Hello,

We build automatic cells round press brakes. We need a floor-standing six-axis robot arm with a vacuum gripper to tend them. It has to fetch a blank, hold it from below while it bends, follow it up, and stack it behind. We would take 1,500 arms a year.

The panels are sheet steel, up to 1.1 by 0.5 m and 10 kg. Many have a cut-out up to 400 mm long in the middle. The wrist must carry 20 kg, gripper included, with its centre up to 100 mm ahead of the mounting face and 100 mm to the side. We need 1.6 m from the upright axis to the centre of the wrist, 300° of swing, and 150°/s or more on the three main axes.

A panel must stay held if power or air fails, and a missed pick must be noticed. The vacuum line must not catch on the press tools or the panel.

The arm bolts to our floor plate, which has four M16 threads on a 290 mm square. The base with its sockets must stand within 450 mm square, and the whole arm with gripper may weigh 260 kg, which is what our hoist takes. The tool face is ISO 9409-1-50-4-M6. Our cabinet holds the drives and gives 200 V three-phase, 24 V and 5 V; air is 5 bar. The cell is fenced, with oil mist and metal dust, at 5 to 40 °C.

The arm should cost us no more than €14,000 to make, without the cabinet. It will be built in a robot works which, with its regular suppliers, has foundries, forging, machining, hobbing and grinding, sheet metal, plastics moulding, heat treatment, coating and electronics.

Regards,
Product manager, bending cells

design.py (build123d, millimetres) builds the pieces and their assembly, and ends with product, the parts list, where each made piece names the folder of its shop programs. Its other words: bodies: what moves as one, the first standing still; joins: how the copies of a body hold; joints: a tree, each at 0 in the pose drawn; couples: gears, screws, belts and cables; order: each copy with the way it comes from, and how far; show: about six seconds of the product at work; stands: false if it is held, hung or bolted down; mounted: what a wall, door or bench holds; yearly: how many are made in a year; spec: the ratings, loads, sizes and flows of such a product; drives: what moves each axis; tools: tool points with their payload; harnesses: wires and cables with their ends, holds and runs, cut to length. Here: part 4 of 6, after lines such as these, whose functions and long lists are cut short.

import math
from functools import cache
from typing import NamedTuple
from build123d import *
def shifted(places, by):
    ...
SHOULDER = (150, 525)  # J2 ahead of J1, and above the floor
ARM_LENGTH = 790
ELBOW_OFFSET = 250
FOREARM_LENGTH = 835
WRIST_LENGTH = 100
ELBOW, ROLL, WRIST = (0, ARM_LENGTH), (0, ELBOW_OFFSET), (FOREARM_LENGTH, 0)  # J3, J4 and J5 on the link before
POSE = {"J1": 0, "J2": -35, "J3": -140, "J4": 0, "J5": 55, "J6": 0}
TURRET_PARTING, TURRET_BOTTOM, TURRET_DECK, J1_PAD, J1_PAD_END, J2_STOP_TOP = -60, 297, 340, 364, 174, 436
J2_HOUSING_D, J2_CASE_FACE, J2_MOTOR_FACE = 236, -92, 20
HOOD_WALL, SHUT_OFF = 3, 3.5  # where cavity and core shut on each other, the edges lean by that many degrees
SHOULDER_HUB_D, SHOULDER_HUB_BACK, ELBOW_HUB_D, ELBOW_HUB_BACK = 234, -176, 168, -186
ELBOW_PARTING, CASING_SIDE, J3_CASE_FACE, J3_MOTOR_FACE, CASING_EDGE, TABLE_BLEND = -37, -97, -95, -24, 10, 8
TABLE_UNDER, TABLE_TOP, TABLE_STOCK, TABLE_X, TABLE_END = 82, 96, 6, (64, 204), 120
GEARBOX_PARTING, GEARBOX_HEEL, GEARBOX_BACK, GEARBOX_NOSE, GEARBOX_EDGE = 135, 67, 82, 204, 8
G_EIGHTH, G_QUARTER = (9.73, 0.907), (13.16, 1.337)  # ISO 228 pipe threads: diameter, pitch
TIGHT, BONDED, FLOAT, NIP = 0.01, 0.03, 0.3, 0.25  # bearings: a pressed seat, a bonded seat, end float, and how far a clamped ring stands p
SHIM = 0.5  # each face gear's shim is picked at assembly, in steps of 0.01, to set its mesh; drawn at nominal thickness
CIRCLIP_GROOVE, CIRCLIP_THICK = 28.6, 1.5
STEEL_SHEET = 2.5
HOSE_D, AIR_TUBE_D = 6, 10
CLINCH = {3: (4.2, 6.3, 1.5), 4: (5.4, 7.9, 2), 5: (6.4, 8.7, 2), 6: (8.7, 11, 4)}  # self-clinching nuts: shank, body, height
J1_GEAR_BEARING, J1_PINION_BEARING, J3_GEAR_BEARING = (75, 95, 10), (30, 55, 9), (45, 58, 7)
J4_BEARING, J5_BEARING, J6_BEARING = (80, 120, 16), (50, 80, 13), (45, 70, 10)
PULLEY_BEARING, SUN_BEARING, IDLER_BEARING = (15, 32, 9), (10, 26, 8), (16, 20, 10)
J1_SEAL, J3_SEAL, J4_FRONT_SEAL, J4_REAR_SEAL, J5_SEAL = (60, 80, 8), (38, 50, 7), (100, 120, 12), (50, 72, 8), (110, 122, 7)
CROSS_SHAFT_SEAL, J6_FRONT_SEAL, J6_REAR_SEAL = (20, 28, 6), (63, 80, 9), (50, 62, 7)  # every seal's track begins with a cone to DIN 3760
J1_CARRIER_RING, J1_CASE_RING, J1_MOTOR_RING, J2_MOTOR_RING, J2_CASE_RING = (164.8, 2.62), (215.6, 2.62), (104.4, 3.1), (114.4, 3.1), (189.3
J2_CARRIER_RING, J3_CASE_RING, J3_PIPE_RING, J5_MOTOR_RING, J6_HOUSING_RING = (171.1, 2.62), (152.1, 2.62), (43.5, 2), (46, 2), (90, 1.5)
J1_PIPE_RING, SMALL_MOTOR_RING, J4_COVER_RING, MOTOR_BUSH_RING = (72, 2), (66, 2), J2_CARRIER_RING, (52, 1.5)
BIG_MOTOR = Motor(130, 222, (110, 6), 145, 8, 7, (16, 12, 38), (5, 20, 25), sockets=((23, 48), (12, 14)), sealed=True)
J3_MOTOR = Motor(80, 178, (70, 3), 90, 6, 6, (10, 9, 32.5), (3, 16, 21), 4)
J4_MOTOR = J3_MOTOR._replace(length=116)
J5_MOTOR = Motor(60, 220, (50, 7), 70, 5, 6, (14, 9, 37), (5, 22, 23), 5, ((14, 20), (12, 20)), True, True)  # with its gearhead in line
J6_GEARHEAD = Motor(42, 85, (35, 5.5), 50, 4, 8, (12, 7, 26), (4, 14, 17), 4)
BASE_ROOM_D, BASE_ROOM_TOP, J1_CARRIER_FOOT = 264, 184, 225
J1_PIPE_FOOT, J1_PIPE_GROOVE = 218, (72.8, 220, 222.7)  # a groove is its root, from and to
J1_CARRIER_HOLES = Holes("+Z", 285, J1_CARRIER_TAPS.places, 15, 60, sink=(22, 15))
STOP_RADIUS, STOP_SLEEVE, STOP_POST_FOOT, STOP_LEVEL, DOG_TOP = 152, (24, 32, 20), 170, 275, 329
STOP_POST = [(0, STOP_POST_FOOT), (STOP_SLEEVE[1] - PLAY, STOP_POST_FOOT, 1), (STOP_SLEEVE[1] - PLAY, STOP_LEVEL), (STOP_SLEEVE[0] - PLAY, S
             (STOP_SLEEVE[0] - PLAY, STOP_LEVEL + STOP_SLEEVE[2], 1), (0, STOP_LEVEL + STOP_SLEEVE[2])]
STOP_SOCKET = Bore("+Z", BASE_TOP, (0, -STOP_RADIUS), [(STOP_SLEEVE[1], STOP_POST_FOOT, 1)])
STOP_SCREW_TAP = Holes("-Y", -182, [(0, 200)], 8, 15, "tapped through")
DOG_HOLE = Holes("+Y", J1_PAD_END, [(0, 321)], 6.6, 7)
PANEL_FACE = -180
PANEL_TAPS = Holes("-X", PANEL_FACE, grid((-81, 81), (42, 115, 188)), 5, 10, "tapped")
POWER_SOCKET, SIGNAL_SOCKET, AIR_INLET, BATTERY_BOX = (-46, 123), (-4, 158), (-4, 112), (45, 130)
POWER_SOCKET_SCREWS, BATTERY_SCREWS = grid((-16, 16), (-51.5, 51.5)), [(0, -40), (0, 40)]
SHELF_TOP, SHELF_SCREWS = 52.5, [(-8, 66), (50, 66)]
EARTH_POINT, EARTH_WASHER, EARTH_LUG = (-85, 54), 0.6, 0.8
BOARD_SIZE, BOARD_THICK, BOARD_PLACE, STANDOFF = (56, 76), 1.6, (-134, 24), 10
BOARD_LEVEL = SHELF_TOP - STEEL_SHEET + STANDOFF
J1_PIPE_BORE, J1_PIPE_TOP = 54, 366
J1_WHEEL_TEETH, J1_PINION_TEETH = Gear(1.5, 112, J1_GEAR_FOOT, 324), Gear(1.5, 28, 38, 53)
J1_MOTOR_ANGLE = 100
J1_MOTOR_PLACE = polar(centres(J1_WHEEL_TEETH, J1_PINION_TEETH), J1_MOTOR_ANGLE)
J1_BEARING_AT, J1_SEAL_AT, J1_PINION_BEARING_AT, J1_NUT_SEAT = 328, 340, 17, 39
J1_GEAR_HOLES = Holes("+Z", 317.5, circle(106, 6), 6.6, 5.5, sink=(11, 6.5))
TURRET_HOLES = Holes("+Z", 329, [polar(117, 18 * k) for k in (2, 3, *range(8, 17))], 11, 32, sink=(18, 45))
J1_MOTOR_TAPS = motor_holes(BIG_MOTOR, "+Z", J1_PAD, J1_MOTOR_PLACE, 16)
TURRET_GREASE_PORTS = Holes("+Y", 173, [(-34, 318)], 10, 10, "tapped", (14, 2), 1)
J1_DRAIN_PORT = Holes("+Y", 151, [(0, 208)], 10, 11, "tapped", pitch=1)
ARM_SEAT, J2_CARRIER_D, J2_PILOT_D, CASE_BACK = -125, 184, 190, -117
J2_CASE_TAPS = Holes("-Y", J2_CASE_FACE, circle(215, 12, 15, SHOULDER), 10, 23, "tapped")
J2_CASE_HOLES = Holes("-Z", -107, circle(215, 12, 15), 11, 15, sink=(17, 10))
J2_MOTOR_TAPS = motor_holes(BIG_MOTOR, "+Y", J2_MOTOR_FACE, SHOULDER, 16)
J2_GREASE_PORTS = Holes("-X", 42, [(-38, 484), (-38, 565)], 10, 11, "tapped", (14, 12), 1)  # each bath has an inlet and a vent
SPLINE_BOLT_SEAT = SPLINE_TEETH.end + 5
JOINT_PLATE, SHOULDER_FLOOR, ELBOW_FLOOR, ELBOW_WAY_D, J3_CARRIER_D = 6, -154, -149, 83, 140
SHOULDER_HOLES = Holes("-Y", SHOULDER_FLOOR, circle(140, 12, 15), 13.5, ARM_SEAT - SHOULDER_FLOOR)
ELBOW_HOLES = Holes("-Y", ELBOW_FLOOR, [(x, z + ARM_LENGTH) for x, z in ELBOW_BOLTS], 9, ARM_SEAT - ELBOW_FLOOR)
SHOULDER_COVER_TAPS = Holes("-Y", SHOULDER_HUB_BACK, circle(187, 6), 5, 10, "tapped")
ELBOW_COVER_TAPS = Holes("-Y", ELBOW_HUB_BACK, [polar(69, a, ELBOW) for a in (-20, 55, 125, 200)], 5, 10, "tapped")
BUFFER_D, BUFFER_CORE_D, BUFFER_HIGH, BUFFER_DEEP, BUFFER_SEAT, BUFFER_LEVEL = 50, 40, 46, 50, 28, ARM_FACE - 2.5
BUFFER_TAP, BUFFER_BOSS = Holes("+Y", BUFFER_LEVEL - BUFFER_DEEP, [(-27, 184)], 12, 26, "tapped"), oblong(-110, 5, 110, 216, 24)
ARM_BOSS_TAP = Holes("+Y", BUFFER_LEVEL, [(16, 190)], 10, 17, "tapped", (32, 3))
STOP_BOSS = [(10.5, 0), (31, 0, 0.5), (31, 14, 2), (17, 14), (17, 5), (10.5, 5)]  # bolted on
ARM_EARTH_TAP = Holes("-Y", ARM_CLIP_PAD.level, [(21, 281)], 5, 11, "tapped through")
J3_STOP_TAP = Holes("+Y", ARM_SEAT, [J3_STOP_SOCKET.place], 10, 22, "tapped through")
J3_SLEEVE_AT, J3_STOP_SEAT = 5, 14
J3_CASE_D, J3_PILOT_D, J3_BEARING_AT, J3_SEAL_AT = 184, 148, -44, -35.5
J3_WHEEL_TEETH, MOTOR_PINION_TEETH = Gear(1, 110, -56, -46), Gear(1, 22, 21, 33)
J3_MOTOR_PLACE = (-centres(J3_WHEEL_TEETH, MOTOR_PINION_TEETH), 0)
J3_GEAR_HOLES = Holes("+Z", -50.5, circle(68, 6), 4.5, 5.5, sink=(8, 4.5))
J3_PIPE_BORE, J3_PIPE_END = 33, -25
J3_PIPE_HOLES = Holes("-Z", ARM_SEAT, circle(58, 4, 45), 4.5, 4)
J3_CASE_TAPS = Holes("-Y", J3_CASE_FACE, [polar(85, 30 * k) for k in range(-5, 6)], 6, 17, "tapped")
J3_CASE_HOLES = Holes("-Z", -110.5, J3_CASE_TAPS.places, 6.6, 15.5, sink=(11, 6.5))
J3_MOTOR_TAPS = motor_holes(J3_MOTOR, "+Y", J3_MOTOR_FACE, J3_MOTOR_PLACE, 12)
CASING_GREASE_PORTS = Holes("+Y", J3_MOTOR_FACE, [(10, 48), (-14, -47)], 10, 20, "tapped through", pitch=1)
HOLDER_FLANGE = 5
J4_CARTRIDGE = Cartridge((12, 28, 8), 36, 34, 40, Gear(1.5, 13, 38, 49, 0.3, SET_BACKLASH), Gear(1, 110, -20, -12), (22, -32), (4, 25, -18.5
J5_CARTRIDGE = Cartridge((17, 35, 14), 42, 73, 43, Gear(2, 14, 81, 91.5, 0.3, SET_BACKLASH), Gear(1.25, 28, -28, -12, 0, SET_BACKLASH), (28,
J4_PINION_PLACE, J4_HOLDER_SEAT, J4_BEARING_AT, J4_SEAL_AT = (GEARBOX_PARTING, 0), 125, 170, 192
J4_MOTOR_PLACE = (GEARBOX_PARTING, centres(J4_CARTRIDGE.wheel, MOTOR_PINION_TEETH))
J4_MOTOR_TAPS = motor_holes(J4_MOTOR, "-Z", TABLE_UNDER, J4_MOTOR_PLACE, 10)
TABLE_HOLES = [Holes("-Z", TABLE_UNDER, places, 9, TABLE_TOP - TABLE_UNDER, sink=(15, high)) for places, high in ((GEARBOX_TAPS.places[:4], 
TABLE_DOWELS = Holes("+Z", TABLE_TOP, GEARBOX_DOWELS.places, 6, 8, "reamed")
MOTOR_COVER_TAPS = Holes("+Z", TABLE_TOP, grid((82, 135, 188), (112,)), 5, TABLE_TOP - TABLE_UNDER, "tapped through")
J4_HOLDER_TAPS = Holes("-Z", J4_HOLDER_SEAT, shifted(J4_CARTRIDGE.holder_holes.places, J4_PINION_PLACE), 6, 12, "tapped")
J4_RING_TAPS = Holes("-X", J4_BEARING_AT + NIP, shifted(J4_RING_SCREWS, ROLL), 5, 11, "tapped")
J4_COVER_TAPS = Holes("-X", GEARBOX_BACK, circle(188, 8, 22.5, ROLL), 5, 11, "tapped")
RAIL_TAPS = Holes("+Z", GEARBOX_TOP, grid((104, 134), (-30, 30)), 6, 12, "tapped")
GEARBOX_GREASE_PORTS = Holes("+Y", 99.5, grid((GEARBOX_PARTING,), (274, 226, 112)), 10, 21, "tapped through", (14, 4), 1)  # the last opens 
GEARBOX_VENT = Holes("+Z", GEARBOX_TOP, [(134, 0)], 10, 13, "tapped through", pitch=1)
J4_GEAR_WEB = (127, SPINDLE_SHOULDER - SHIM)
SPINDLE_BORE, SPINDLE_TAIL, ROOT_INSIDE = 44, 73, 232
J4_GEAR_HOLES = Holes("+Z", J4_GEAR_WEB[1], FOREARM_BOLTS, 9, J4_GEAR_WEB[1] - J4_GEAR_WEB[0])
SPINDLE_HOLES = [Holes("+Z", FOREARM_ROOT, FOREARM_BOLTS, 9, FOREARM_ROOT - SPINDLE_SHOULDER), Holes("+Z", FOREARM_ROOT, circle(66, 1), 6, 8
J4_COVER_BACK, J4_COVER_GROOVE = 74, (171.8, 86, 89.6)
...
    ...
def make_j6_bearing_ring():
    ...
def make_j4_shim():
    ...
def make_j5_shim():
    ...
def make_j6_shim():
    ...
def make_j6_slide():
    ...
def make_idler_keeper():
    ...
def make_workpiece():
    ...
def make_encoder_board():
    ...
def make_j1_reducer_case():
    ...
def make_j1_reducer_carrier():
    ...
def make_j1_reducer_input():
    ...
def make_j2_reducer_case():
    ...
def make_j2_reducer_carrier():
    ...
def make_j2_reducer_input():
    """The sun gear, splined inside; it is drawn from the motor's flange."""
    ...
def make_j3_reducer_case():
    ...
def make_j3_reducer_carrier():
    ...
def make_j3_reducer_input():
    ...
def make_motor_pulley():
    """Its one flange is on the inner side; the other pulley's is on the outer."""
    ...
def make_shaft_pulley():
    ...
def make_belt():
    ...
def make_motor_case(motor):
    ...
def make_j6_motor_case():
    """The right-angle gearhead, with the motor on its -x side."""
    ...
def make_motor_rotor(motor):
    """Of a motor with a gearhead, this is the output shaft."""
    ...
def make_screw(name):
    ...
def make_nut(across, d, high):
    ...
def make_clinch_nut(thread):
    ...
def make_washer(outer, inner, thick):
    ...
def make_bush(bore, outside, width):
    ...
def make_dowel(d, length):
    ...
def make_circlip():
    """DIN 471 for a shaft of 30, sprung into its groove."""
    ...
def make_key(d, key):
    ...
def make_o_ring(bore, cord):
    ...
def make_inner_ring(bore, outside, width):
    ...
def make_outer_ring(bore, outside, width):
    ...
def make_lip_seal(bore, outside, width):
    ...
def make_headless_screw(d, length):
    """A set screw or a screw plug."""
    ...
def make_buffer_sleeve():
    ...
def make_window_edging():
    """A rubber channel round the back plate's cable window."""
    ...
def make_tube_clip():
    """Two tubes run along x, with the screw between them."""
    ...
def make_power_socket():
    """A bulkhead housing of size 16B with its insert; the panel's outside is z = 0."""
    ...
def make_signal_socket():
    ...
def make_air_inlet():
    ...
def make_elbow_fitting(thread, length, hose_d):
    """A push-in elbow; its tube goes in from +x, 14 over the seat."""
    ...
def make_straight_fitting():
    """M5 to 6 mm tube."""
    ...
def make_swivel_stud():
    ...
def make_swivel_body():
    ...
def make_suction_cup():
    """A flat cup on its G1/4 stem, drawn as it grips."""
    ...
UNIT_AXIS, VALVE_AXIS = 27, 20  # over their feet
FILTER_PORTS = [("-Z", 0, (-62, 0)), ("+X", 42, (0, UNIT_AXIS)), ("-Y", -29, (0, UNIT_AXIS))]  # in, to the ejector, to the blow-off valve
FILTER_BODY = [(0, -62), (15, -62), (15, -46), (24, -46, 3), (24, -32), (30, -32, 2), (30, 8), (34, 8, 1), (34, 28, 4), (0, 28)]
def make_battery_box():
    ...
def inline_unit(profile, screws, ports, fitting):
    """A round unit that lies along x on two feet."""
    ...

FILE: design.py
def make_air_filter():
    elbow = turned(tube(18, 0, 4, UNIT_AXIS + 11, 3), Pos(FILTER_PORTS[0][2]))
    return inline_unit(FILTER_BODY, FILTER_SCREWS, FILTER_PORTS, elbow)


# ---------------------------------------------------------------- where the bodies stand
ACROSS, ALONG = seat("+Y", 0), seat("+X", 0)  # turned pieces are drawn about z
FROM_WRIST = Pos(0, 0, -WRIST_LENGTH)
J3_ON_ARM = seat("+Y", 0, ELBOW)
J1_MOTOR_AT, J2_MOTOR_AT = seat("-Z", J1_PAD, J1_MOTOR_PLACE), seat("-Y", J2_MOTOR_FACE, SHOULDER)
J3_MOTOR_AT, J4_MOTOR_AT = seat("-Y", J3_MOTOR_FACE, J3_MOTOR_PLACE), seat("+Z", TABLE_UNDER, J4_MOTOR_PLACE)
J5_MOTOR_AT, J6_MOTOR_AT = seat("+X", J5_MOTOR_FACE, J5_MOTOR_PLACE), seat("-Y", J6_MOTOR_FACE, J6_MOTOR_PLACE)
J4_CARTRIDGE_AT, J5_CARTRIDGE_AT = seat("+Z", J4_HOLDER_SEAT, J4_PINION_PLACE), seat("+X", J5_HOLDER_SEAT, J5_PINION_PLACE)
TOOL_SOCKET_AT = seat("+Y", MOTOR_COVER_SIDE, TOOL_SOCKET)
PANEL_OUTSIDE = PANEL_FACE - STEEL_SHEET
BARS = [Rot(0, 0, turn) * Pos((BEAM_SIZE[0] + BAR_SIZE[0]) / 2, 0) for turn in (0, 180)]
SMALL_ROTORS = ("J3 rotor", "J4 rotor")


def meshed(wheel, turn, toward, pinion):
    """The angle at which a pinion meshes with a wheel that stands at turn and sees it at the angle toward."""
    return toward + 180 + (180 + (toward - turn) * wheel.teeth) / pinion.teeth


J5_PINION_TURN, IDLER_TURN = (180 / face.pinion.teeth + POSE[joint] * face.ratio for joint, face in (("J5", J5_FACE_TEETH), ("J6", J6_FACE_TEETH)))
# Each link: its joint, the body that carries it, its place there, and its own axis.
LINKS = {
    "turret": ("J1", "base", Rot(0, 0, POSE["J1"]), "+Z"),
    "lower arm": ("J2", "turret", Pos(point("+Y", 0, *SHOULDER)) * Rot(0, POSE["J2"], 0), "+Y"),
    "elbow": ("J3", "lower arm", Pos(0, 0, ARM_LENGTH) * Rot(0, POSE["J3"], 0), "+Y"),
    "forearm": ("J4", "elbow", Pos(0, 0, ELBOW_OFFSET) * Rot(POSE["J4"], 0, 0), "+X"),
    "wrist": ("J5", "forearm", Pos(FOREARM_LENGTH, 0, 0) * Rot(0, POSE["J5"], 0), "+Y"),
    "tool": ("J6", "wrist", seat("+X", WRIST_LENGTH, turn=POSE["J6"]), "+Z"),
}

# Each shaft: the body that carries it, and its place there.
SHAFTS = {
    "J1 input": ("turret", Location()),
    "J1 rotor": ("turret", J1_MOTOR_AT * Rot(0, 0, meshed(J1_WHEEL_TEETH, 0, -J1_MOTOR_ANGLE, J1_PINION_TEETH))),
    "J2 rotor": ("turret", J2_MOTOR_AT),
    "J3 input": ("elbow", ACROSS),
    "J3 rotor": ("elbow", J3_MOTOR_AT * Rot(0, 0, meshed(J3_WHEEL_TEETH, 0, 180, MOTOR_PINION_TEETH))),
    "J4 pinion": ("elbow", J4_CARTRIDGE_AT),
    "J4 rotor": ("elbow", J4_MOTOR_AT * Rot(0, 0, meshed(J4_CARTRIDGE.wheel, 0, 90, MOTOR_PINION_TEETH))),
    "J5 pinion": ("forearm", J5_CARTRIDGE_AT * Rot(0, 0, J5_PINION_TURN)),
    "J5 rotor": ("forearm", J5_MOTOR_AT * Rot(0, 0, meshed(J5_CARTRIDGE.wheel, J5_PINION_TURN, J5_MOTOR_ANGLE, J5_MOTOR_TEETH))),
    "J6 idler": ("wrist", seat("+Y", 0, IDLER_PLACE, IDLER_TURN)),
    "J6 cross shaft": ("wrist", seat("+Y", 0, turn=meshed(IDLER_TEETH, IDLER_TURN, 180, SUN_TEETH))),
    "J6 rotor": ("forearm", J6_MOTOR_AT),
}
FRAME = {"base": Rot(0, 0, 180)}
for body, (parent, place) in [*((body, link[1:3]) for body, link in LINKS.items()), *SHAFTS.items()]:
    FRAME[body] = FRAME[parent] * place
CLIPS = {"base": ("base", BASE_CLIP), "turret": ("turret", TURRET_CLIP), "deck": ("turret", DECK_CLIP), "loop": ("turret", LOOP_CLIP), "arm": ("lower arm", ARM_CLIP),
         "pipe": ("lower arm", PIPE_CLIP), "elbow": ("elbow", ELBOW_CLIP), "roll": ("elbow", ROLL_CLIP), "forearm": ("forearm", FOREARM_CLIP),
         "tail": ("forearm", CONDUIT_CLIP)}


def on(body, *places):
    return [(body, FRAME[body] * place) for place in places or [Location()]]


def on_each(bodies, *places):
    return [found for body in bodies for found in on(body, *places)]


def behind(holes, lift=0):
    """Seats at the far end of through holes."""
    return [place * Rot(180, 0, 0) for place in seats(holes, -holes.depth - lift)]


def rings(name, inner, *housings):
    return {f"{name} inner ring": inner, f"{name} outer ring": [(body, place) for body, (_, place) in zip(housings, inner)]}


def cartridge_bearings(cartridge):
    return Pos(0, 0, -HOLDER_FLANGE), Pos(0, 0, cartridge.length - cartridge.bearing[2])


def hood_fixings(place):
    return [found for body, fixings in (("turret", TURRET_HOOD_FIXINGS), ("elbow", ELBOW_HOOD_FIXINGS)) for found in on(body, *[foot * place for foot in hood_brackets(fixings)])]


def earth_points(lift):
    return on("base", Pos(*EARTH_POINT, SHELF_TOP + lift)) + on("lower arm", *seats(ARM_EARTH_TAP, lift))


def clip_seat(body, clip):
    return FRAME[body] * seat(clip.side, clip.level, clip.place, clip.turn if clip.side in ("+X", "-Y", "+Z") else -clip.turn)


def clips(d):
    return [(body, clip_seat(body, clip)) for body, clip in CLIPS.values() if clip.d == d]


def clip_screws(*found):
    return [(body, FRAME[body] * seat(clip.side, clip.level, clip.screw) * Pos(0, 0, CLIP_LEGS)) for body, clip in found]


# Every copy of every piece: the body that it moves with, and its place.
PLACES = {
    "Base": on("base"),
    "Stop post": on("base", Pos(STOP_SOCKET.place)),
    "Stop screw": on("base", seat("-Y", -STOP_RADIUS - STOP_POST[1][0] / 2 - 12, STOP_SCREW_TAP.places[0])),
    "Stop dog": on("turret"),
    "Dog screw": on("turret", *seats(DOG_HOLE)),
    "J3 stop post": on("lower arm", *seats(J3_STOP_TAP)),
    "J3 stop bolt": on("lower arm", *seats(J3_STOP_TAP, J3_STOP_SEAT)),
    "Stop sleeve": on("base", Pos(*STOP_SOCKET.place, STOP_LEVEL)) + on("lower arm", *seats(J3_STOP_TAP, J3_SLEEVE_AT)),
    "J1 pipe": on("base"),
    "J1 pipe O-ring": on("base", Pos(0, 0, sum(J1_PIPE_GROOVE[1:]) / 2)),
    "J1 carrier O-ring": on("base", Pos(0, 0, J1_CARRIER_FOOT + 1)),
    "J1 reducer carrier": on("base"),
    "J1 reducer case": on("turret"),
    "J1 reducer input": on("J1 input"),
    "J1 carrier bolt": on("base", *seats(J1_CARRIER_HOLES)),
    "J1 centre gear": on("J1 input"),
    "J1 gear screw": on("J1 input", *seats(J1_GEAR_HOLES)),
    **rings("J1 gear bearing", on("J1 input", Pos(0, 0, J1_BEARING_AT)), "turret"),
    "J1 case O-ring": on("turret", Pos(0, 0, TURRET_BOTTOM - 1)),
    "Turret": on("turret"),
    "J1 seal": on("turret", seat("-Z", J1_SEAL_AT + J1_SEAL[2])),
    "Turret bolt": on("turret", *seats(TURRET_HOLES)),
    "Main motor": on("turret", J1_MOTOR_AT, J2_MOTOR_AT * Rot(0, 0, 90)),
    "Main motor rotor": on("J1 rotor") + on("J2 rotor"),
    "Main motor key": on("J1 rotor") + on("J2 rotor"),
    "J1 motor O-ring": on("turret", J1_MOTOR_AT * Pos(0, 0, BIG_MOTOR.pilot[1] + 1.2)),
    "J2 motor O-ring": on("turret", J2_MOTOR_AT * Pos(0, 0, 1.2)),
    "J1 pinion": on("J1 rotor"),
    **rings("J1 pinion bearing", on("J1 rotor", Pos(0, 0, J1_PINION_BEARING_AT)), "turret"),
    "J1 circlip": on("J1 rotor", Pos(0, 0, J1_PINION_BEARING_AT - CIRCLIP_THICK)),
    "J1 spring washer": on("J1 rotor", Pos(0, 0, J1_NUT_SEAT)),
    "J1 pinion nut": on("J1 rotor", Pos(0, 0, J1_NUT_SEAT + 2.5)),
    "J1 motor bolt": on("turret", *seats(J1_MOTOR_TAPS, BIG_MOTOR.ear)),
    "J2 reducer case": on("turret", seat("+Y", 0, SHOULDER)),
    "J2 reducer carrier": on("lower arm", ACROSS),
    "J2 reducer input": on("J2 rotor"),
    "J2 case O-ring": on("turret", seat("+Y", J2_CASE_FACE + 3.15, SHOULDER)),
    "J2 case bolt": on("turret", *seats(J2_CASE_TAPS, J2_CASE_HOLES.depth)),
    "Draw nut": on("J2 rotor"),
    "J2 spline": on("J2 rotor"),
    "Spline washer": on("J2 rotor"),
    "Spline bolt": on("J2 rotor", Pos(0, 0, SPLINE_BOLT_SEAT)),
    "J2 motor bolt": on("turret", *seats(J2_MOTOR_TAPS, BIG_MOTOR.ear)),
    "J2 carrier O-ring": on("lower arm", seat("+Y", ARM_SEAT + 1)),
    "Lower arm": on("lower arm"),
    "Shoulder plate": on("lower arm", seat("-Y", SHOULDER_FLOOR)),
    "Shoulder bolt": on("lower arm", *seats(SHOULDER_HOLES, JOINT_PLATE)),
    "Shoulder cover": on("lower arm", seat("-Y", SHOULDER_HUB_BACK)),
    "Shoulder cover screw": on("lower arm", *seats(SHOULDER_COVER_TAPS, STEEL_SHEET)),
    "Buffer post": on("lower arm", *seats(BUFFER_TAP, BUFFER_DEEP)),
    "Buffer sleeve": on("lower arm", *seats(BUFFER_TAP, BUFFER_DEEP)),
    "Buffer bolt": on("lower arm", *seats(BUFFER_TAP, BUFFER_DEEP + BUFFER_SEAT)),
    "Stop boss": on("lower arm", *seats(ARM_BOSS_TAP)),
    "Stop boss bolt": on("lower arm", *seats(ARM_BOSS_TAP, STOP_BOSS[-1][1])),
    "J3 reducer carrier": on("lower arm", J3_ON_ARM),
    "J3 reducer case": on("elbow", ACROSS),
    "J3 reducer input": on("J3 input"),
    "J3 pipe O-ring": on("lower arm", seat("+Y", ARM_SEAT + 4.8, ELBOW)),
    "J3 pipe": on("lower arm", J3_ON_ARM),
    "J3 pipe screw": on("lower arm", *[J3_ON_ARM * place for place in seats(J3_PIPE_HOLES)]),
    "J3 centre gear": on("J3 input"),
    "J3 gear screw": on("J3 input", *seats(J3_GEAR_HOLES)),
    **rings("J3 gear bearing", on("J3 input", Pos(0, 0, J3_BEARING_AT)), "elbow"),
    "J3 case O-ring": on("elbow", seat("+Y", J3_CASE_FACE - 1)),
    "Elbow casing": on("elbow"),
    "J3 seal": on("elbow", seat("-Y", J3_SEAL_AT + J3_SEAL[2])),
    "J3 case bolt": on("elbow", *seats(J3_CASE_TAPS, J3_CASE_HOLES.depth)),
    "Elbow plate": on("lower arm", seat("-Y", ELBOW_FLOOR, ELBOW)),
    "Elbow bolt": on("lower arm", *seats(ELBOW_HOLES, JOINT_PLATE)),
    "Elbow cover": on("lower arm", seat("-Y", ELBOW_HUB_BACK, ELBOW)),
    "Elbow cover screw": on("lower arm", *seats(ELBOW_COVER_TAPS, STEEL_SHEET)),
    "J3 motor": on("elbow", J3_MOTOR_AT),
    "J3 motor rotor": on("J3 rotor"),
    "J3 motor bolt": on("elbow", *seats(J3_MOTOR_TAPS, J3_MOTOR.ear)),
    "J4 motor": on("elbow", J4_MOTOR_AT * Rot(0, 0, 90)),
    "J4 motor rotor": on("J4 rotor"),
    "J4 motor bolt": on("elbow", *seats(J4_MOTOR_TAPS, J4_MOTOR.ear)),
    "Small motor O-ring": on("elbow", *[place * Pos(0, 0, J3_MOTOR.pilot[1] + 0.8) for place in (J3_MOTOR_AT, J4_MOTOR_AT)]),
    "J5 motor bush": on("forearm", seat("+X", MOTOR_BUSH_AT, J5_MOTOR_BORE.place, J5_MOTOR_ANGLE - 90)),
    "Bush O-ring": on("forearm", seat("+X", MOTOR_BUSH_AT + sum(MOTOR_BUSH_GROOVE[1:]) / 2, J5_MOTOR_BORE.place)),
    "Bush lock screw": on("forearm", seat("-Z", J5_MOTOR_BORE.place[1] - MOTOR_BUSH_D / 2 - 12, BUSH_LOCK_TAP.places[0])),
    "J5 motor O-ring": on("forearm", J5_MOTOR_AT * Pos(0, 0, J5_MOTOR.pilot[1] + 0.8)),
    "J5 motor": on("forearm", J5_MOTOR_AT * Rot(0, 0, -90)),
    "J5 motor rotor": on("J5 rotor"),
    "J5 motor bolt": on("forearm", *behind(J5_MOTOR_TAPS, J5_MOTOR.ear)),
    "J5 motor key": on("J5 rotor"),
    "J5 motor pinion": on("J5 rotor"),
    "Shaft end washer": on("J5 rotor", Pos(0, 0, J5_MOTOR_TEETH.end)) + on("J6 cross shaft", seat("-Z", -PULLEY_HUB[1])),
    "Shaft end screw": on("J5 rotor", Pos(0, 0, J5_MOTOR_TEETH.end + 2)) + on("J6 cross shaft", seat("-Z", -PULLEY_HUB[1] - 2)),
    "Motor key": on_each(SMALL_ROTORS),
    "Motor pinion": on_each(SMALL_ROTORS),
    "Pinion washer": on_each(SMALL_ROTORS, Pos(0, 0, MOTOR_PINION_TEETH.end)),
    "Pinion screw": on_each(SMALL_ROTORS, Pos(0, 0, MOTOR_PINION_TEETH.end + 1.6)),
    "J4 gearbox": on("elbow"),
    "Gearbox bolt": on("elbow", *[place for holes in TABLE_HOLES for place in seats(holes)]),
    "Gearbox dowel": on("elbow", *seats(TABLE_DOWELS, -TABLE_DOWELS.depth)),
    "Cartridge holder": on("elbow", J4_CARTRIDGE_AT),
    **rings("Cartridge bearing", on("J4 pinion", *cartridge_bearings(J4_CARTRIDGE)), "elbow", "elbow"),
    "Cartridge spacer": on("J4 pinion"),
    "Pinion shaft": on("J4 pinion"),
    "Wheel key": on("J4 pinion"),
    "J4 holder screw": on("elbow", *seats(J4_HOLDER_TAPS, HOLDER_FLANGE)),
    "J5 holder screw": on("forearm", *seats(J5_HOLDER_TAPS, HOLDER_FLANGE)),
    "J4 wheel": on("J4 pinion"),
    "J5 wheel": on("J5 pinion"),
    "Wheel washer": on("J4 pinion", seat("-Z", J4_CARTRIDGE.hub[1])),
    "Wheel screw": on("J4 pinion", seat("-Z", J4_CARTRIDGE.hub[1] - 2)),
    "J5 cartridge holder": on("forearm", J5_CARTRIDGE_AT),
    **rings("J5 cartridge bearing", on("J5 pinion", *cartridge_bearings(J5_CARTRIDGE)), "forearm", "forearm"),
    "J5 cartridge spacer": on("J5 pinion"),
    "J5 pinion shaft": on("J5 pinion"),
    "J5 wheel key": on("J5 pinion"),
    "J5 wheel washer": on("J5 pinion", seat("-Z", J5_CARTRIDGE.hub[1])),
    "J5 wheel screw": on("J5 pinion", seat("-Z", J5_CARTRIDGE.hub[1] - 2)),
    **rings("J4 bearing", on("forearm", seat("+X", J4_BEARING_AT)), "elbow"),
    "J4 bearing ring": on("elbow", seat("-X", J4_BEARING_AT, ROLL)),
    "J4 ring screw": on("elbow", *seats(J4_RING_TAPS, J4_RING.thick + NIP)),
    "J4 front seal": on("elbow", seat("-X", GEARBOX_NOSE, ROLL)),
    "J4 spindle": on("forearm", ALONG),
    "J4 spacer": on("forearm", ALONG),
    "J4 shim": on("forearm", seat("+X", J4_GEAR_WEB[1])),
    "J4 face gear": on("forearm", ALONG),
    "Spindle dowel": on("forearm", *[ALONG * place for place in seats(SPINDLE_HOLES[1], -SPINDLE_HOLES[1].depth)]),
    "Forearm": on("forearm"),
    "Forearm bolt": on("forearm", *[ALONG * place for place in behind(J4_GEAR_HOLES)]),
    "J4 cover": on("elbow", seat("+X", 0, ROLL)),
    "J4 cover O-ring": on("elbow", seat("+X", sum(J4_COVER_GROOVE[1:]) / 2, ROLL)),
    "J4 rear seal": on("elbow", seat("+X", 79, ROLL)),
    "J4 cover screw": on("elbow", *seats(J4_COVER_TAPS, GEARBOX_BACK - J4_COVER_BACK)),
    "J5 gear case": on("forearm"),
    "Gear case bolt": on("forearm", *behind(CASE_HOLES)),
    "Gear case dowel": on("forearm", *seats(FOREARM_END_HOLES[1], -FOREARM_END_HOLES[1].depth)),
    "J5 shim": on("forearm", seat("-Y", J5_BEARING_AT, WRIST)),
    **rings("J5 bearing", on("forearm", seat("+Y", J5_BEARING_AT, WRIST)), "wrist"),
    "J5 bearing ring": on("forearm", seat("+Y", J5_BEARING_END, WRIST)),
    "J5 ring screw": on("forearm", *seats(J5_RING_TAPS, J5_RING.thick + NIP)),
    "J5 seal": on("forearm", seat("-Y", J5_SEAL_FLOOR + J5_SEAL[2], WRIST)),
    "J5 face gear": on("wrist", ACROSS),
    "J5 pilot ring": on("wrist", ACROSS),
    "Cheek screw": on("wrist", *seats(CHEEK_HOLES)),
    "Grease plug": on("turret", *seats(TURRET_GREASE_PORTS), *seats(J2_GREASE_PORTS, -1)) + on("base", *seats(J1_DRAIN_PORT, -1))
    + on("elbow", *seats(CASING_GREASE_PORTS), *seats(GEARBOX_GREASE_PORTS), *seats(GEARBOX_VENT)) + on("forearm", *seats(CASE_GREASE_PORTS[0], 2), *seats(CASE_GREASE_PORTS[1]))
    + on("wrist", *seats(WRIST_GREASE_PORT), WRIST_VENT_TURN * seats(WRIST_VENT, -4)[0]),
    "Wrist housing": on("wrist"),
    "Conduit clamp": on("wrist", ALONG),
    "Cross shaft": on("J6 cross shaft"),
    "Cross shaft seal": on("forearm", seat("+Y", CROSS_SEAL_FLOOR - CROSS_SHAFT_SEAL[2], WRIST)),
    **rings("Pulley bearing", on("J6 cross shaft", seat("-Z", PULLEY_BEARING_SEAT)), "forearm"),
    **rings("Sun bearing", on("J6 cross shaft", Pos(0, 0, SUN_BEARING_AT)), "wrist"),
    "Idler": on("J6 idler"),
    "Idler bearing": on("J6 idler", Pos(0, 0, IDLER_TEETH.start)),
    "Idler stud": on("wrist", seat("+Y", 0, IDLER_PLACE)),
    "Stud washer": on("wrist", *seats(STUD_HOLE)),
    "Stud screw": on("wrist", *seats(STUD_HOLE, 1.5)),
    "Idler keeper": on("wrist", seat("-Y", STUD_NOSE, IDLER_PLACE)),
    "Keeper screw": on("wrist", seat("-Y", STUD_NOSE - IDLER_KEEPER.thick, IDLER_PLACE)),
    "J6 motor": on("forearm", J6_MOTOR_AT),
    "J6 motor rotor": on("J6 rotor"),
    "J6 slide": on("forearm", seat("+Y", SLIDE_FLOOR, J6_MOTOR_PLACE)),
    "J6 motor bolt": on("forearm", *[seat("-Y", SLIDE_FLOOR, place) for place in J6_MOTOR_SCREWS]),
    "Slide washer": on("forearm", *[seat("-Y", SLIDE_SCREW_SEAT, place) for place in SLIDE_SCREWS], seat("-X", TENSION_FACE, TENSION_PLACE)),
    "Slide screw": on("forearm", *[seat("-Y", SLIDE_SCREW_SEAT - 2, place) for place in SLIDE_SCREWS]),
    "Tension screw": on("forearm", seat("-X", TENSION_FACE - 2, TENSION_PLACE)),
    "J6 motor key": on("J6 rotor"),
    "Motor pulley": on("J6 rotor", Pos(0, 0, J6_MOTOR_FACE)),
    "Pulley washer": on("J6 rotor", Pos(0, 0, J6_MOTOR_FACE + PULLEY_HUB[1])),
    "Pulley screw": on("J6 rotor", Pos(0, 0, J6_MOTOR_FACE + PULLEY_HUB[1] + 1.5)),
    "Cross shaft key": on("J6 cross shaft"),
    "Shaft pulley": on("J6 cross shaft", seat("-Z", 0)),
    "J6 belt": on("forearm"),
    "Belt cover": on("forearm"),
    "Belt cover screw": on("forearm", *[place for taps in BELT_COVER_TAPS for place in seats(taps, BELT_COVER_WALL)]),
    "J6 housing": on("wrist", ALONG),
    "J6 housing O-ring": on("wrist", seat("+X", sum(J6_HOUSING_GROOVE[1:]) / 2)),
    "J6 housing screw": on("wrist", *seats(J6_HOUSING_TAPS, J6_HOUSING_HOLES.depth)),
    **rings("J6 bearing", on("tool", FROM_WRIST * Pos(0, 0, J6_BEARING_AT)), "wrist"),
    "J6 bearing ring": on("wrist", seat("-X", J6_BEARING_AT)),
    "J6 ring screw": on("wrist", *[ALONG * place for place in seats(J6_RING_TAPS, J6_RING.thick + NIP)]),
    "J6 front seal": on("wrist", seat("-X", J6_HOUSING_FRONT)),
    "J6 rear seal": on("wrist", seat("+X", J6_REAR_SEAL_AT)),
    "J6 shim": on("tool", FROM_WRIST * Pos(0, 0, J6_BEARING_AT - SHIM)),
    "J6 face gear": on("tool", FROM_WRIST),
    "J6 seal sleeve": on("tool", FROM_WRIST),
    "J6 dowel": on("tool", FROM_WRIST * seats(FLANGE_HOLES[1], -FLANGE_HOLES[1].depth)[0]),
    "Tool flange": on("tool", FROM_WRIST),
    "Flange screw": on("tool", *[FROM_WRIST * place for place in behind(J6_GEAR_HOLES[0])]),
    "Swivel stud": on("tool", *seats(SWIVEL_TAP)),
    "Swivel body": on("wrist", seat("+X", WRIST_LENGTH) * seats(SWIVEL_TAP)[0]),
    "Flange dowel": on("tool", FROM_WRIST * seats(TOOL_DOWEL, -TOOL_DOWEL.depth)[0]),
    "Gripper post": on("tool"),
    "Post screw": on("tool", *behind(POST_HOLES[0])),
    "Post fitting": on("tool", *[seats(port)[0] for port in POST_PORTS]),
    "Gripper beam": on("tool"),
    "Beam bolt": on("tool", *seats(BEAM_HOLES)),
    "Cup bar": on("tool", *BARS),
    "Tube clip": on("tool", *seats(TUBE_CLIP_TAPS)),
    "Tube clip screw": on("tool", *seats(TUBE_CLIP_TAPS, CLIP_LEGS)),
    "Bar bolt": on("tool", *[bar * place for bar in BARS for place in seats(BAR_HOLES)]),
    "Suction cup": on("tool", *[bar * place for bar in BARS for place in seats(BAR_TAPS)]),
    "Cup elbow": on("tool", *[bar * place * Rot(0, 0, turn) for bar in BARS for place, turn in zip(behind(BAR_TAPS), (-110, 110))]),
    "Workpiece": on("tool", Pos(0, 0, CUP_FACE)),
    "Connector panel": on("base", seat("+X", PANEL_OUTSIDE)),
    "Panel screw": on("base", *seats(PANEL_TAPS, STEEL_SHEET)),
    "Board shelf": on("base", Pos(0, 0, SHELF_TOP - STEEL_SHEET)),
    "Shelf screw": on("base", *[seat("-X", PANEL_OUTSIDE, place) for place in SHELF_SCREWS]),
    "Earth lock washer": earth_points(0),
    "Earth screw": earth_points(EARTH_WASHER + EARTH_LUG),
    "Encoder board": on("base", Pos(*BOARD_PLACE, BOARD_LEVEL)),
    "Board screw": on("base", *[Pos(*place, BOARD_LEVEL + BOARD_THICK) for place in SHELF_NUTS[1].places]),
    "Power socket": on("base", seat("-X", PANEL_OUTSIDE, POWER_SOCKET)),
    "Socket screw": on("base", *[seat("-X", PANEL_OUTSIDE - 4, place) for place in PANEL_NUTS.places]),
    "Signal socket": on("base", seat("-X", PANEL_OUTSIDE, SIGNAL_SOCKET)),
    "Signal socket nut": on("base", seat("+X", PANEL_FACE, SIGNAL_SOCKET)),
    "Air inlet": on("base", seat("-X", PANEL_OUTSIDE, AIR_INLET)),

    "Air outlet": on("elbow", seat("+Y", MOTOR_COVER_SIDE, AIR_OUTLET, -120)),
    "Bulkhead nut": on("base", seat("+X", PANEL_FACE, AIR_INLET)) + on("elbow", seat("-Y", MOTOR_COVER_SIDE - STEEL_SHEET, AIR_OUTLET)),
    "Battery box": on("base", seat("-X", PANEL_OUTSIDE, BATTERY_BOX)),
    "Battery box screw": on("base", *[seat("+X", PANEL_FACE, place) for place in shifted(BATTERY_SCREWS, BATTERY_BOX)]),
    "Back plate": on("turret", seat("-Y", PLATE_FRONT)),
    "Window edging": on("turret", seat("-Y", PLATE_FRONT)),
    "Back plate screw": on("turret", *seats(BACK_PLATE_TAPS, STEEL_SHEET)),
    "Loop bracket": on("turret", Pos(0, 0, BRACKET_DECK)),
    "Loop bracket screw": on("turret", *seats(DECK_TAPS, BRACKET_THICK)),
    "Elbow bracket": on("elbow", seat("+Y", J3_MOTOR_FACE)),
    "Elbow bracket screw": on("elbow", *seats(ELBOW_BRACKET_TAPS, STEEL_SHEET)),
    "Hood bracket": hood_fixings(Location()),
    "Hood bracket screw": hood_fixings(Pos(-HOOD_FOOT, 0, STEEL_SHEET)),
    "Turret hood": on("turret"),
    "Elbow hood": on("elbow"),
    "Hood screw": hood_fixings(HOOD_SCREW * Pos(0, 0, HOOD_WALL)),
    "J4 motor cover": on("elbow", seat("-Y", MOTOR_COVER_SIDE)),
    "Motor cover screw": on("elbow", *seats(MOTOR_COVER_TAPS, STEEL_SHEET)),
    "Tool socket": on("elbow", TOOL_SOCKET_AT),
    "Tool socket nut": on("elbow", seat("-Y", MOTOR_COVER_SIDE - STEEL_SHEET, TOOL_SOCKET)),
    "Tool plug": on("elbow", TOOL_SOCKET_AT),
    "Cable cover": on("forearm", seat("-Y", COVER_SIDE)),
    "Cable cover screw": on("forearm", *[place for taps in COVER_TAPS for place in seats(taps, COVER_SHEET)]),
    "Valve rail": on("elbow", Pos(0, 0, RAIL_UNDER)),
    "Rail sleeve": on("elbow", *seats(RAIL_TAPS)),
    "Rail screw": on("elbow", *seats(RAIL_TAPS, RAIL_SLEEVE + RAIL_SHEET)),
    "Ejector": on("elbow", Pos(*EJECTOR, RAIL_TOP)),
    "Ejector screw": on("elbow", *[seat("-Z", RAIL_UNDER, place) for place in shifted(EJECTOR_SCREWS, EJECTOR)]),
    "Air filter": on("elbow", Pos(*FILTER, RAIL_TOP)),
    "Filter screw": on("elbow", *[seat("-Z", RAIL_UNDER, place) for place in shifted(FILTER_SCREWS, FILTER)]),
    "Blow-off valve": on("elbow", seat("-Z", RAIL_UNDER, VALVE)),
    "Valve screw": on("elbow", *[Pos(*place, RAIL_TOP) for place in shifted(VALVE_SCREWS, VALVE)]),
    "Box bracket": on("elbow", seat("-Y", 0)),
    "Box bracket screw": on("elbow", *[seat("+X", 0, ROLL) * place for place in seats(J4_COVER_HOLES[1], BOX_SHEET)]),
    "Junction box": on("elbow", seat("+Y", 0, JUNCTION_BOX)),
    "Junction box screw": on("elbow", *[seat("-Y", -BOX_SHEET, place) for place in shifted(BOX_SCREWS, JUNCTION_BOX)]),
    "Large clip": clips(BASE_CLIP.d),
    "Middle clip": clips(ARM_CLIP.d),
    "Small clip": clips(ELBOW_CLIP.d),
    "Fine clip": clips(ROLL_CLIP.d),
    "Conduit clip": clips(CONDUIT_D),
    "Clip screw": clip_screws(*[found for name, found in CLIPS.items() if name != "pipe"]),
    "Pipe clip screw": clip_screws(CLIPS["pipe"]),
    "Motor plate": on("forearm", seat("-Y", MOTOR_PLATE_TOP)),
    "Motor plate screw": on("forearm", *[place for taps in MOTOR_PLATE_TAPS for place in seats(taps, COVER_SHEET)]),
    "J1 liner": on("base", seat("-Z", J1_PIPE_FOOT), seat("+Z", J1_PIPE_TOP)),
    "J3 liner": on("lower arm", seat("-Y", ARM_SEAT, ELBOW), seat("+Y", J3_PIPE_END, ELBOW)),
    "J4 liner": on("forearm", seat("-X", SPINDLE_TAIL), seat("+X", ROOT_INSIDE)),
}
# Where self-clinching fasteners sit on each sheet piece.
CLINCHED = {
    "Board standoff": {"Board shelf": seats(SHELF_NUTS[1], -STEEL_SHEET)},
    "M4 clinch nut": {"Connector panel": seats(PANEL_NUTS)},
    "M5 clinch nut": {"Board shelf": behind(SHELF_NUTS[0]) + behind(SHELF_NUTS[3]), "Back plate": seats(BACK_PLATE_NUTS[0]), "Hood bracket": [HOOD_SCREW * seat("-Z", -STEEL_SHEET)]},
    "M6 clinch nut": {"Board shelf": behind(SHELF_NUTS[2]), "Back plate": behind(BACK_PLATE_NUTS[1]), "Loop bracket": behind(LOOP_BRACKET_NUTS[0]) + seats(LOOP_BRACKET_NUTS[1]),
                      "Elbow bracket": behind(ELBOW_BRACKET_NUT), "Box bracket": seats(BOX_BRACKET_NUT)},
}
SHEET_OF = {}
for nut, sheets in CLINCHED.items():
    pressed_in = [(f"{name}-{k}", body, place * hole) for name, holes in sheets.items() for k, (body, place) in enumerate(PLACES[name], 1) for hole in holes]
    PLACES[nut] = [(body, place) for _, body, place in pressed_in]
    SHEET_OF |= {f"{nut}-{k}": copy for k, (copy, _, _) in enumerate(pressed_in, 1)}


def copies(name, piece):
    return [place * piece for _, place in PLACES[name]]


if __name__ == "__main__":
    assembly = Compound(children=[
        *copies("Base", make_base()),  # Base
        *copies("Stop post", make_stop_post()),  # Stop post
        *copies("Stop screw", make_headless_screw(8, 12)),  # Stop screw
        *copies("Stop dog", make_stop_dog()),  # Stop dog
        *copies("Dog screw", make_screw("ISO7380 M6x16")),  # Dog screw
        *copies("J3 stop post", make_j3_stop_post()),  # J3 stop post
        *copies("J3 stop bolt", make_screw("ISO4762 M10x35")),  # J3 stop bolt
        *copies("Stop sleeve", make_bush(*STOP_SLEEVE)),  # Stop sleeve
        *copies("J1 pipe", make_j1_pipe()),  # J1 pipe
        *copies("J1 pipe O-ring", make_o_ring(*J1_PIPE_RING)),  # J1 pipe O-ring
        *copies("J1 carrier O-ring", make_o_ring(*J1_CARRIER_RING)),  # J1 carrier O-ring
        *copies("J1 reducer carrier", make_j1_reducer_carrier()),  # J1 reducer carrier
        *copies("J1 reducer case", make_j1_reducer_case()),  # J1 reducer case
        *copies("J1 reducer input", make_j1_reducer_input()),  # J1 reducer input
        *copies("J1 carrier bolt", make_screw("ISO4762 M14x85")),  # J1 carrier bolt
        *copies("J1 centre gear", make_j1_centre_gear()),  # J1 centre gear
        *copies("J1 gear screw", make_screw("ISO4762 M6x14")),  # J1 gear screw
        *copies("J1 gear bearing inner ring", make_inner_ring(*J1_GEAR_BEARING)),  # J1 gear bearing inner ring
        *copies("J1 gear bearing outer ring", make_outer_ring(*J1_GEAR_BEARING)),  # J1 gear bearing outer ring
        *copies("J1 case O-ring", make_o_ring(*J1_CASE_RING)),  # J1 case O-ring
        *copies("Turret", make_turret()),  # Turret
        *copies("J1 seal", make_lip_seal(*J1_SEAL)),  # J1 seal
        *copies("Turret bolt", make_screw("ISO4762 M10x50")),  # Turret bolt
        *copies("Main motor", make_motor_case(BIG_MOTOR)),  # Main motor
        *copies("Main motor rotor", make_motor_rotor(BIG_MOTOR)),  # Main motor rotor
        *copies("Main motor key", make_key(BIG_MOTOR.shaft[0], BIG_MOTOR.key)),  # Main motor key
        *copies("J1 motor O-ring", make_o_ring(*J1_MOTOR_RING)),  # J1 motor O-ring
        *copies("J2 motor O-ring", make_o_ring(*J2_MOTOR_RING)),  # J2 motor O-ring
        *copies("J1 pinion", make_j1_pinion()),  # J1 pinion
        *copies("J1 pinion bearing inner ring", make_inner_ring(*J1_PINION_BEARING)),  # J1 pinion bearing inner ring
        *copies("J1 pinion bearing outer ring", make_outer_ring(*J1_PINION_BEARING)),  # J1 pinion bearing outer ring
        *copies("J1 circlip", make_circlip()),  # J1 circlip
        *copies("J1 spring washer", make_washer(23, 10.5, 2.5)),  # J1 spring washer
        *copies("J1 pinion nut", make_nut(16, 10, 8.4)),  # J1 pinion nut
        *copies("J1 motor bolt", make_screw("ISO4762 M8x20")),  # J1 motor bolt
        *copies("J2 reducer case", make_j2_reducer_case()),  # J2 reducer case
        *copies("J2 reducer carrier", make_j2_reducer_carrier()),  # J2 reducer carrier
        *copies("J2 reducer input", make_j2_reducer_input()),  # J2 reducer input
        *copies("J2 case O-ring", make_o_ring(*J2_CASE_RING)),  # J2 case O-ring
        *copies("J2 case bolt", make_screw("ISO4762 M10x35")),  # J2 case bolt
        *copies("Draw nut", make_draw_nut()),  # Draw nut
        *copies("J2 spline", make_j2_spline()),  # J2 spline
        *copies("Spline washer", make_spline_washer()),  # Spline washer
        *copies("Spline bolt", make_screw("ISO4762 M6x45")),  # Spline bolt
        *copies("J2 motor bolt", make_screw("ISO4762 M8x20")),  # J2 motor bolt
        *copies("J2 carrier O-ring", make_o_ring(*J2_CARRIER_RING)),  # J2 carrier O-ring
        *copies("Lower arm", make_lower_arm()),  # Lower arm
        *copies("Shoulder plate", make_shoulder_plate()),  # Shoulder plate
        *copies("Shoulder bolt", make_screw("ISO4762 M12x55")),  # Shoulder bolt
        *copies("Shoulder cover", make_shoulder_cover()),  # Shoulder cover
        *copies("Shoulder cover screw", make_screw("ISO7380 M5x10")),  # Shoulder cover screw
        *copies("Buffer post", make_buffer_post()),  # Buffer post
        *copies("Buffer sleeve", make_buffer_sleeve()),  # Buffer sleeve
        *copies("Buffer bolt", make_screw("ISO4762 M12x100")),  # Buffer bolt
        *copies("Stop boss", make_stop_boss()),  # Stop boss
        *copies("Stop boss bolt", make_screw("ISO4762 M10x20")),  # Stop boss bolt
        *copies("J3 reducer carrier", make_j3_reducer_carrier()),  # J3 reducer carrier
        *copies("J3 reducer case", make_j3_reducer_case()),  # J3 reducer case
        *copies("J3 reducer input", make_j3_reducer_input()),  # J3 reducer input
        *copies("J3 pipe O-ring", make_o_ring(*J3_PIPE_RING)),  # J3 pipe O-ring
        *copies("J3 pipe", make_j3_pipe()),  # J3 pipe
        *copies("J3 pipe screw", make_screw("ISO7380 M4x10")),  # J3 pipe screw
        *copies("J3 centre gear", make_j3_centre_gear()),  # J3 centre gear
        *copies("J3 gear screw", make_screw("ISO4762 M4x12")),  # J3 gear screw
        *copies("J3 gear bearing inner ring", make_inner_ring(*J3_GEAR_BEARING)),  # J3 gear bearing inner ring
        *copies("J3 gear bearing outer ring", make_outer_ring(*J3_GEAR_BEARING)),  # J3 gear bearing outer ring
        *copies("J3 case O-ring", make_o_ring(*J3_CASE_RING)),  # J3 case O-ring
        *copies("Elbow casing", make_elbow_casing()),  # Elbow casing
        *copies("J3 seal", make_lip_seal(*J3_SEAL)),  # J3 seal
        *copies("J3 case bolt", make_screw("ISO4762 M6x30")),  # J3 case bolt
        *copies("Elbow plate", make_elbow_plate()),  # Elbow plate
        *copies("Elbow bolt", make_screw("ISO4762 M8x60")),  # Elbow bolt
        *copies("Elbow cover", make_elbow_cover()),  # Elbow cover
        *copies("Elbow cover screw", make_screw("ISO7380 M5x10")),  # Elbow cover screw
        *copies("J3 motor", make_motor_case(J3_MOTOR)),  # J3 motor
        *copies("J3 motor rotor", make_motor_rotor(J3_MOTOR)),  # J3 motor rotor
        *copies("J3 motor bolt", make_screw("ISO4762 M6x16")),  # J3 motor bolt
        *copies("J4 motor", make_motor_case(J4_MOTOR)),  # J4 motor
        *copies("J4 motor rotor", make_motor_rotor(J4_MOTOR)),  # J4 motor rotor
        *copies("J4 motor bolt", make_screw("ISO4762 M6x14")),  # J4 motor bolt
        *copies("Small motor O-ring", make_o_ring(*SMALL_MOTOR_RING)),  # Small motor O-ring
        *copies("J5 motor bush", make_motor_bush()),  # J5 motor bush
        *copies("Bush O-ring", make_o_ring(*MOTOR_BUSH_RING)),  # Bush O-ring
        *copies("Bush lock screw", make_headless_screw(4, 12)),  # Bush lock screw
        *copies("J5 motor O-ring", make_o_ring(*J5_MOTOR_RING)),  # J5 motor O-ring
        *copies("J5 motor", make_motor_case(J5_MOTOR)),  # J5 motor
        *copies("J5 motor rotor", make_motor_rotor(J5_MOTOR)),  # J5 motor rotor
        *copies("J5 motor bolt", make_screw("ISO4762 M5x16")),  # J5 motor bolt
        *copies("J5 motor key", make_key(J5_MOTOR.shaft[0], J5_MOTOR.key)),  # J5 motor key
        *copies("J5 motor pinion", make_j5_motor_pinion()),  # J5 motor pinion
        *copies("Shaft end washer", make_washer(18, 5.5, 2)),  # Shaft end washer
        *copies("Shaft end screw", make_screw("ISO7380 M5x12")),  # Shaft end screw
        *copies("Motor key", make_key(J3_MOTOR.shaft[0], J3_MOTOR.key)),  # Motor key
        *copies("Motor pinion", make_motor_pinion()),  # Motor pinion
        *copies("Pinion washer", make_washer(12, 4.3, 1.6)),  # Pinion washer
        *copies("Pinion screw", make_screw("ISO7380 M4x10")),  # Pinion screw
        *copies("J4 gearbox", make_gearbox()),  # J4 gearbox
        *copies("Gearbox bolt", make_screw("ISO4762 M8x30")),  # Gearbox bolt
        *copies("Gearbox dowel", make_dowel(6, 16)),  # Gearbox dowel
        *copies("Cartridge holder", make_cartridge_holder(J4_CARTRIDGE)),  # Cartridge holder
        *copies("Cartridge bearing inner ring", make_inner_ring(*J4_CARTRIDGE.bearing)),  # Cartridge bearing inner ring
        *copies("Cartridge bearing outer ring", make_outer_ring(*J4_CARTRIDGE.bearing)),  # Cartridge bearing outer ring
        *copies("Cartridge spacer", make_cartridge_spacer(J4_CARTRIDGE)),  # Cartridge spacer
        *copies("Pinion shaft", make_pinion_shaft(J4_CARTRIDGE)),  # Pinion shaft
        *copies("Wheel key", make_key(J4_CARTRIDGE.bearing[0], J4_CARTRIDGE.key)),  # Wheel key
        *copies("J4 holder screw", make_screw("ISO4762 M6x14")),  # J4 holder screw
        *copies("J5 holder screw", make_screw("ISO4762 M6x14")),  # J5 holder screw
        *copies("J4 wheel", make_wheel(J4_CARTRIDGE)),  # J4 wheel
        *copies("J5 wheel", make_wheel(J5_CARTRIDGE)),  # J5 wheel
        *copies("Wheel washer", make_washer(15, 5.3, 2)),  # Wheel washer
        *copies("Wheel screw", make_screw("ISO7380 M5x12")),  # Wheel screw
        *copies("J5 cartridge holder", make_cartridge_holder(J5_CARTRIDGE)),  # J5 cartridge holder
        *copies("J5 cartridge bearing inner ring", make_inner_ring(*J5_CARTRIDGE.bearing)),  # J5 cartridge bearing inner ring
        *copies("J5 cartridge bearing outer ring", make_outer_ring(*J5_CARTRIDGE.bearing)),  # J5 cartridge bearing outer ring
        *copies("J5 cartridge spacer", make_cartridge_spacer(J5_CARTRIDGE)),  # J5 cartridge spacer
        *copies("J5 pinion shaft", make_pinion_shaft(J5_CARTRIDGE)),  # J5 pinion shaft
        *copies("J5 wheel key", make_key(J5_CARTRIDGE.bearing[0], J5_CARTRIDGE.key)),  # J5 wheel key
        *copies("J5 wheel washer", make_washer(22, 6.6, 2)),  # J5 wheel washer
        *copies("J5 wheel screw", make_screw("ISO7380 M6x12")),  # J5 wheel screw
        *copies("J4 bearing inner ring", make_inner_ring(*J4_BEARING)),  # J4 bearing inner ring
        *copies("J4 bearing outer ring", make_outer_ring(*J4_BEARING)),  # J4 bearing outer ring
        *copies("J4 bearing ring", make_j4_bearing_ring()),  # J4 bearing ring
        *copies("J4 ring screw", make_screw("ISO4762 M5x16")),  # J4 ring screw
        *copies("J4 front seal", make_lip_seal(*J4_FRONT_SEAL)),  # J4 front seal
        *copies("J4 spindle", make_j4_spindle()),  # J4 spindle
        *copies("J4 spacer", make_j4_spacer()),  # J4 spacer
        *copies("J4 shim", make_j4_shim()),  # J4 shim
        *copies("J4 face gear", make_j4_face_gear()),  # J4 face gear
        *copies("Spindle dowel", make_dowel(6, 16)),  # Spindle dowel
        *copies("Forearm", make_forearm()),  # Forearm
        *copies("Forearm bolt", make_screw("ISO4762 M8x95")),  # Forearm bolt
        *copies("J4 cover", make_j4_cover()),  # J4 cover
        *copies("J4 cover O-ring", make_o_ring(*J4_COVER_RING)),  # J4 cover O-ring
        *copies("J4 rear seal", make_lip_seal(*J4_REAR_SEAL)),  # J4 rear seal
        *copies("J4 cover screw", make_screw("ISO4762 M5x16")),  # J4 cover screw
        *copies("J5 gear case", make_gear_case()),  # J5 gear case
        *copies("Gear case bolt", make_screw("ISO4762 M6x25")),  # Gear case bolt
        *copies("Gear case dowel", make_dowel(6, 16)),  # Gear case dowel
        *copies("J5 shim", make_j5_shim()),  # J5 shim
        *copies("J5 bearing inner ring", make_inner_ring(*J5_BEARING)),  # J5 bearing inner ring
        *copies("J5 bearing outer ring", make_outer_ring(*J5_BEARING)),  # J5 bearing outer ring
        *copies("J5 bearing ring", make_j5_bearing_ring()),  # J5 bearing ring
        *copies("J5 ring screw", make_screw("ISO7380 M5x16")),  # J5 ring screw
        *copies("J5 seal", make_lip_seal(*J5_SEAL)),  # J5 seal
        *copies("J5 face gear", make_j5_face_gear()),  # J5 face gear
        *copies("J5 pilot ring", make_pilot_ring()),  # J5 pilot ring
        *copies("Cheek screw", make_screw("ISO4762 M5x16")),  # Cheek screw
        *copies("Grease plug", make_headless_screw(10, 8)),  # Grease plug
        *copies("Wrist housing", make_wrist_housing()),  # Wrist housing
        *copies("Conduit clamp", make_conduit_clamp()),  # Conduit clamp
        *copies("Cross shaft", make_cross_shaft()),  # Cross shaft
        *copies("Cross shaft seal", make_lip_seal(*CROSS_SHAFT_SEAL)),  # Cross shaft seal
        *copies("Pulley bearing inner ring", make_inner_ring(*PULLEY_BEARING)),  # Pulley bearing inner ring
        *copies("Pulley bearing outer ring", make_outer_ring(*PULLEY_BEARING)),  # Pulley bearing outer ring
        *copies("Sun bearing inner ring", make_inner_ring(*SUN_BEARING)),  # Sun bearing inner ring
        *copies("Sun bearing outer ring", make_outer_ring(*SUN_BEARING)),  # Sun bearing outer ring
        *copies("Idler", make_idler()),  # Idler
        *copies("Idler bearing", make_bush(*IDLER_BEARING)),  # Idler bearing
        *copies("Idler stud", make_idler_stud()),  # Idler stud
        *copies("Stud washer", make_washer(14, 6.4, 1.5)),  # Stud washer
        *copies("Stud screw", make_screw("ISO7380 M6x10")),  # Stud screw
        *copies("Idler keeper", make_idler_keeper()),  # Idler keeper
        *copies("Keeper screw", make_screw("ISO7380 M4x8")),  # Keeper screw
        *copies("J6 motor", make_j6_motor_case()),  # J6 motor
        *copies("J6 motor rotor", make_motor_rotor(J6_GEARHEAD)),  # J6 motor rotor
        *copies("J6 slide", make_j6_slide()),  # J6 slide
        *copies("J6 motor bolt", make_screw("ISO4762 M4x10")),  # J6 motor bolt
        *copies("Slide washer", make_washer(15, 5.3, 2)),  # Slide washer
        *copies("Slide screw", make_screw("ISO7380 M5x12")),  # Slide screw
        *copies("Tension screw", make_screw("ISO4762 M5x30")),  # Tension screw
        *copies("J6 motor key", make_key(J6_GEARHEAD.shaft[0], J6_GEARHEAD.key)),  # J6 motor key
        *copies("Motor pulley", make_motor_pulley()),  # Motor pulley
        *copies("Pulley washer", make_washer(16, 4.3, 1.5)),  # Pulley washer
        *copies("Pulley screw", make_screw("ISO7380 M4x10")),  # Pulley screw
        *copies("Cross shaft key", make_key(PULLEY_BEARING[0], PULLEY_KEY)),  # Cross shaft key
        *copies("Shaft pulley", make_shaft_pulley()),  # Shaft pulley
        *copies("J6 belt", make_belt()),  # J6 belt
        *copies("Belt cover", make_belt_cover()),  # Belt cover
        *copies("Belt cover screw", make_screw("ISO7380 M4x10")),  # Belt cover screw
        *copies("J6 housing", make_j6_housing()),  # J6 housing
        *copies("J6 housing O-ring", make_o_ring(*J6_HOUSING_RING)),  # J6 housing O-ring
        *copies("J6 housing screw", make_screw("ISO4762 M4x16")),  # J6 housing screw
        *copies("J6 bearing inner ring", make_inner_ring(*J6_BEARING)),  # J6 bearing inner ring
        *copies("J6 bearing outer ring", make_outer_ring(*J6_BEARING)),  # J6 bearing outer ring
        *copies("J6 bearing ring", make_j6_bearing_ring()),  # J6 bearing ring
        *copies("J6 ring screw", make_screw("ISO4762 M4x10")),  # J6 ring screw
        *copies("J6 front seal", make_lip_seal(*J6_FRONT_SEAL)),  # J6 front seal
        *copies("J6 rear seal", make_lip_seal(*J6_REAR_SEAL)),  # J6 rear seal
        *copies("J6 shim", make_j6_shim()),  # J6 shim
        *copies("J6 face gear", make_j6_face_gear()),  # J6 face gear
        *copies("J6 seal sleeve", make_j6_seal_sleeve()),  # J6 seal sleeve
        *copies("J6 dowel", make_dowel(4, 12)),  # J6 dowel
        *copies("Tool flange", make_tool_flange()),  # Tool flange
        *copies("Flange screw", make_screw("ISO4762 M4x16")),  # Flange screw
        *copies("Swivel stud", make_swivel_stud()),  # Swivel stud
        *copies("Swivel body", make_swivel_body()),  # Swivel body
        *copies("Flange dowel", make_dowel(6, 10)),  # Flange dowel
        *copies("Gripper post", make_gripper_post()),  # Gripper post
        *copies("Post screw", make_screw("ISO4762 M6x16")),  # Post screw
        *copies("Post fitting", make_straight_fitting()),  # Post fitting
        *copies("Gripper beam", make_gripper_beam()),  # Gripper beam
        *copies("Beam bolt", make_screw("ISO4762 M8x40")),  # Beam bolt
        *copies("Cup bar", make_cup_bar()),  # Cup bar
        *copies("Tube clip", make_tube_clip()),  # Tube clip
        *copies("Tube clip screw", make_screw("ISO7380 M6x12")),  # Tube clip screw
        *copies("Bar bolt", make_screw("ISO4762 M8x45")),  # Bar bolt
        *copies("Suction cup", make_suction_cup()),  # Suction cup
        *copies("Cup elbow", make_elbow_fitting(G_QUARTER[0], CUP_THREAD, HOSE_D)),  # Cup elbow
        *copies("Workpiece", make_workpiece()),  # Workpiece
        *copies("Connector panel", make_connector_panel()),  # Connector panel
        *copies("Panel screw", make_screw("ISO7380 M5x10")),  # Panel screw
        *copies("Board shelf", make_board_shelf()),  # Board shelf
        *copies("Shelf screw", make_screw("ISO7380 M5x8")),  # Shelf screw
        *copies("Earth lock washer", make_washer(10, 5.3, EARTH_WASHER)),  # Earth lock washer
        *copies("Earth screw", make_screw("ISO7380 M5x8")),  # Earth screw
        *copies("Board standoff", make_washer(CLINCH[3][0], 3, STANDOFF)),  # Board standoff
        *copies("M4 clinch nut", make_clinch_nut(4)),  # M4 clinch nut
        *copies("M5 clinch nut", make_clinch_nut(5)),  # M5 clinch nut
        *copies("M6 clinch nut", make_clinch_nut(6)),  # M6 clinch nut
        *copies("Encoder board", make_encoder_board()),  # Encoder board
        *copies("Board screw", make_screw("ISO4762 M3x8")),  # Board screw
        *copies("Power socket", make_power_socket()),  # Power socket
        *copies("Socket screw", make_screw("ISO4762 M4x8")),  # Socket screw
        *copies("Signal socket", make_signal_socket()),  # Signal socket
        *copies("Signal socket nut", make_nut(30, 25, 4)),  # Signal socket nut
        *copies("Air inlet", make_air_inlet()),  # Air inlet
        *copies("Air outlet", make_elbow_fitting(14, 16, AIR_TUBE_D)),  # Air outlet
        *copies("Bulkhead nut", make_nut(17, 14, 4)),  # Bulkhead nut
        *copies("Battery box", make_battery_box()),  # Battery box
        *copies("Battery box screw", make_screw("ISO7380 M4x10")),  # Battery box screw
        *copies("Back plate", make_back_plate()),  # Back plate
        *copies("Window edging", make_window_edging()),  # Window edging
        *copies("Back plate screw", make_screw("ISO4762 M6x12")),  # Back plate screw
        *copies("Loop bracket", make_loop_bracket()),  # Loop bracket
        *copies("Loop bracket screw", make_screw("ISO4762 M6x16")),  # Loop bracket screw
        *copies("Elbow bracket", make_elbow_bracket()),  # Elbow bracket
        *copies("Elbow bracket screw", make_screw("ISO7380 M5x10")),  # Elbow bracket screw
        *copies("Hood bracket", make_hood_bracket()),  # Hood bracket
        *copies("Hood bracket screw", make_screw("ISO7380 M5x10")),  # Hood bracket screw
        *copies("Turret hood", make_turret_hood()),  # Turret hood
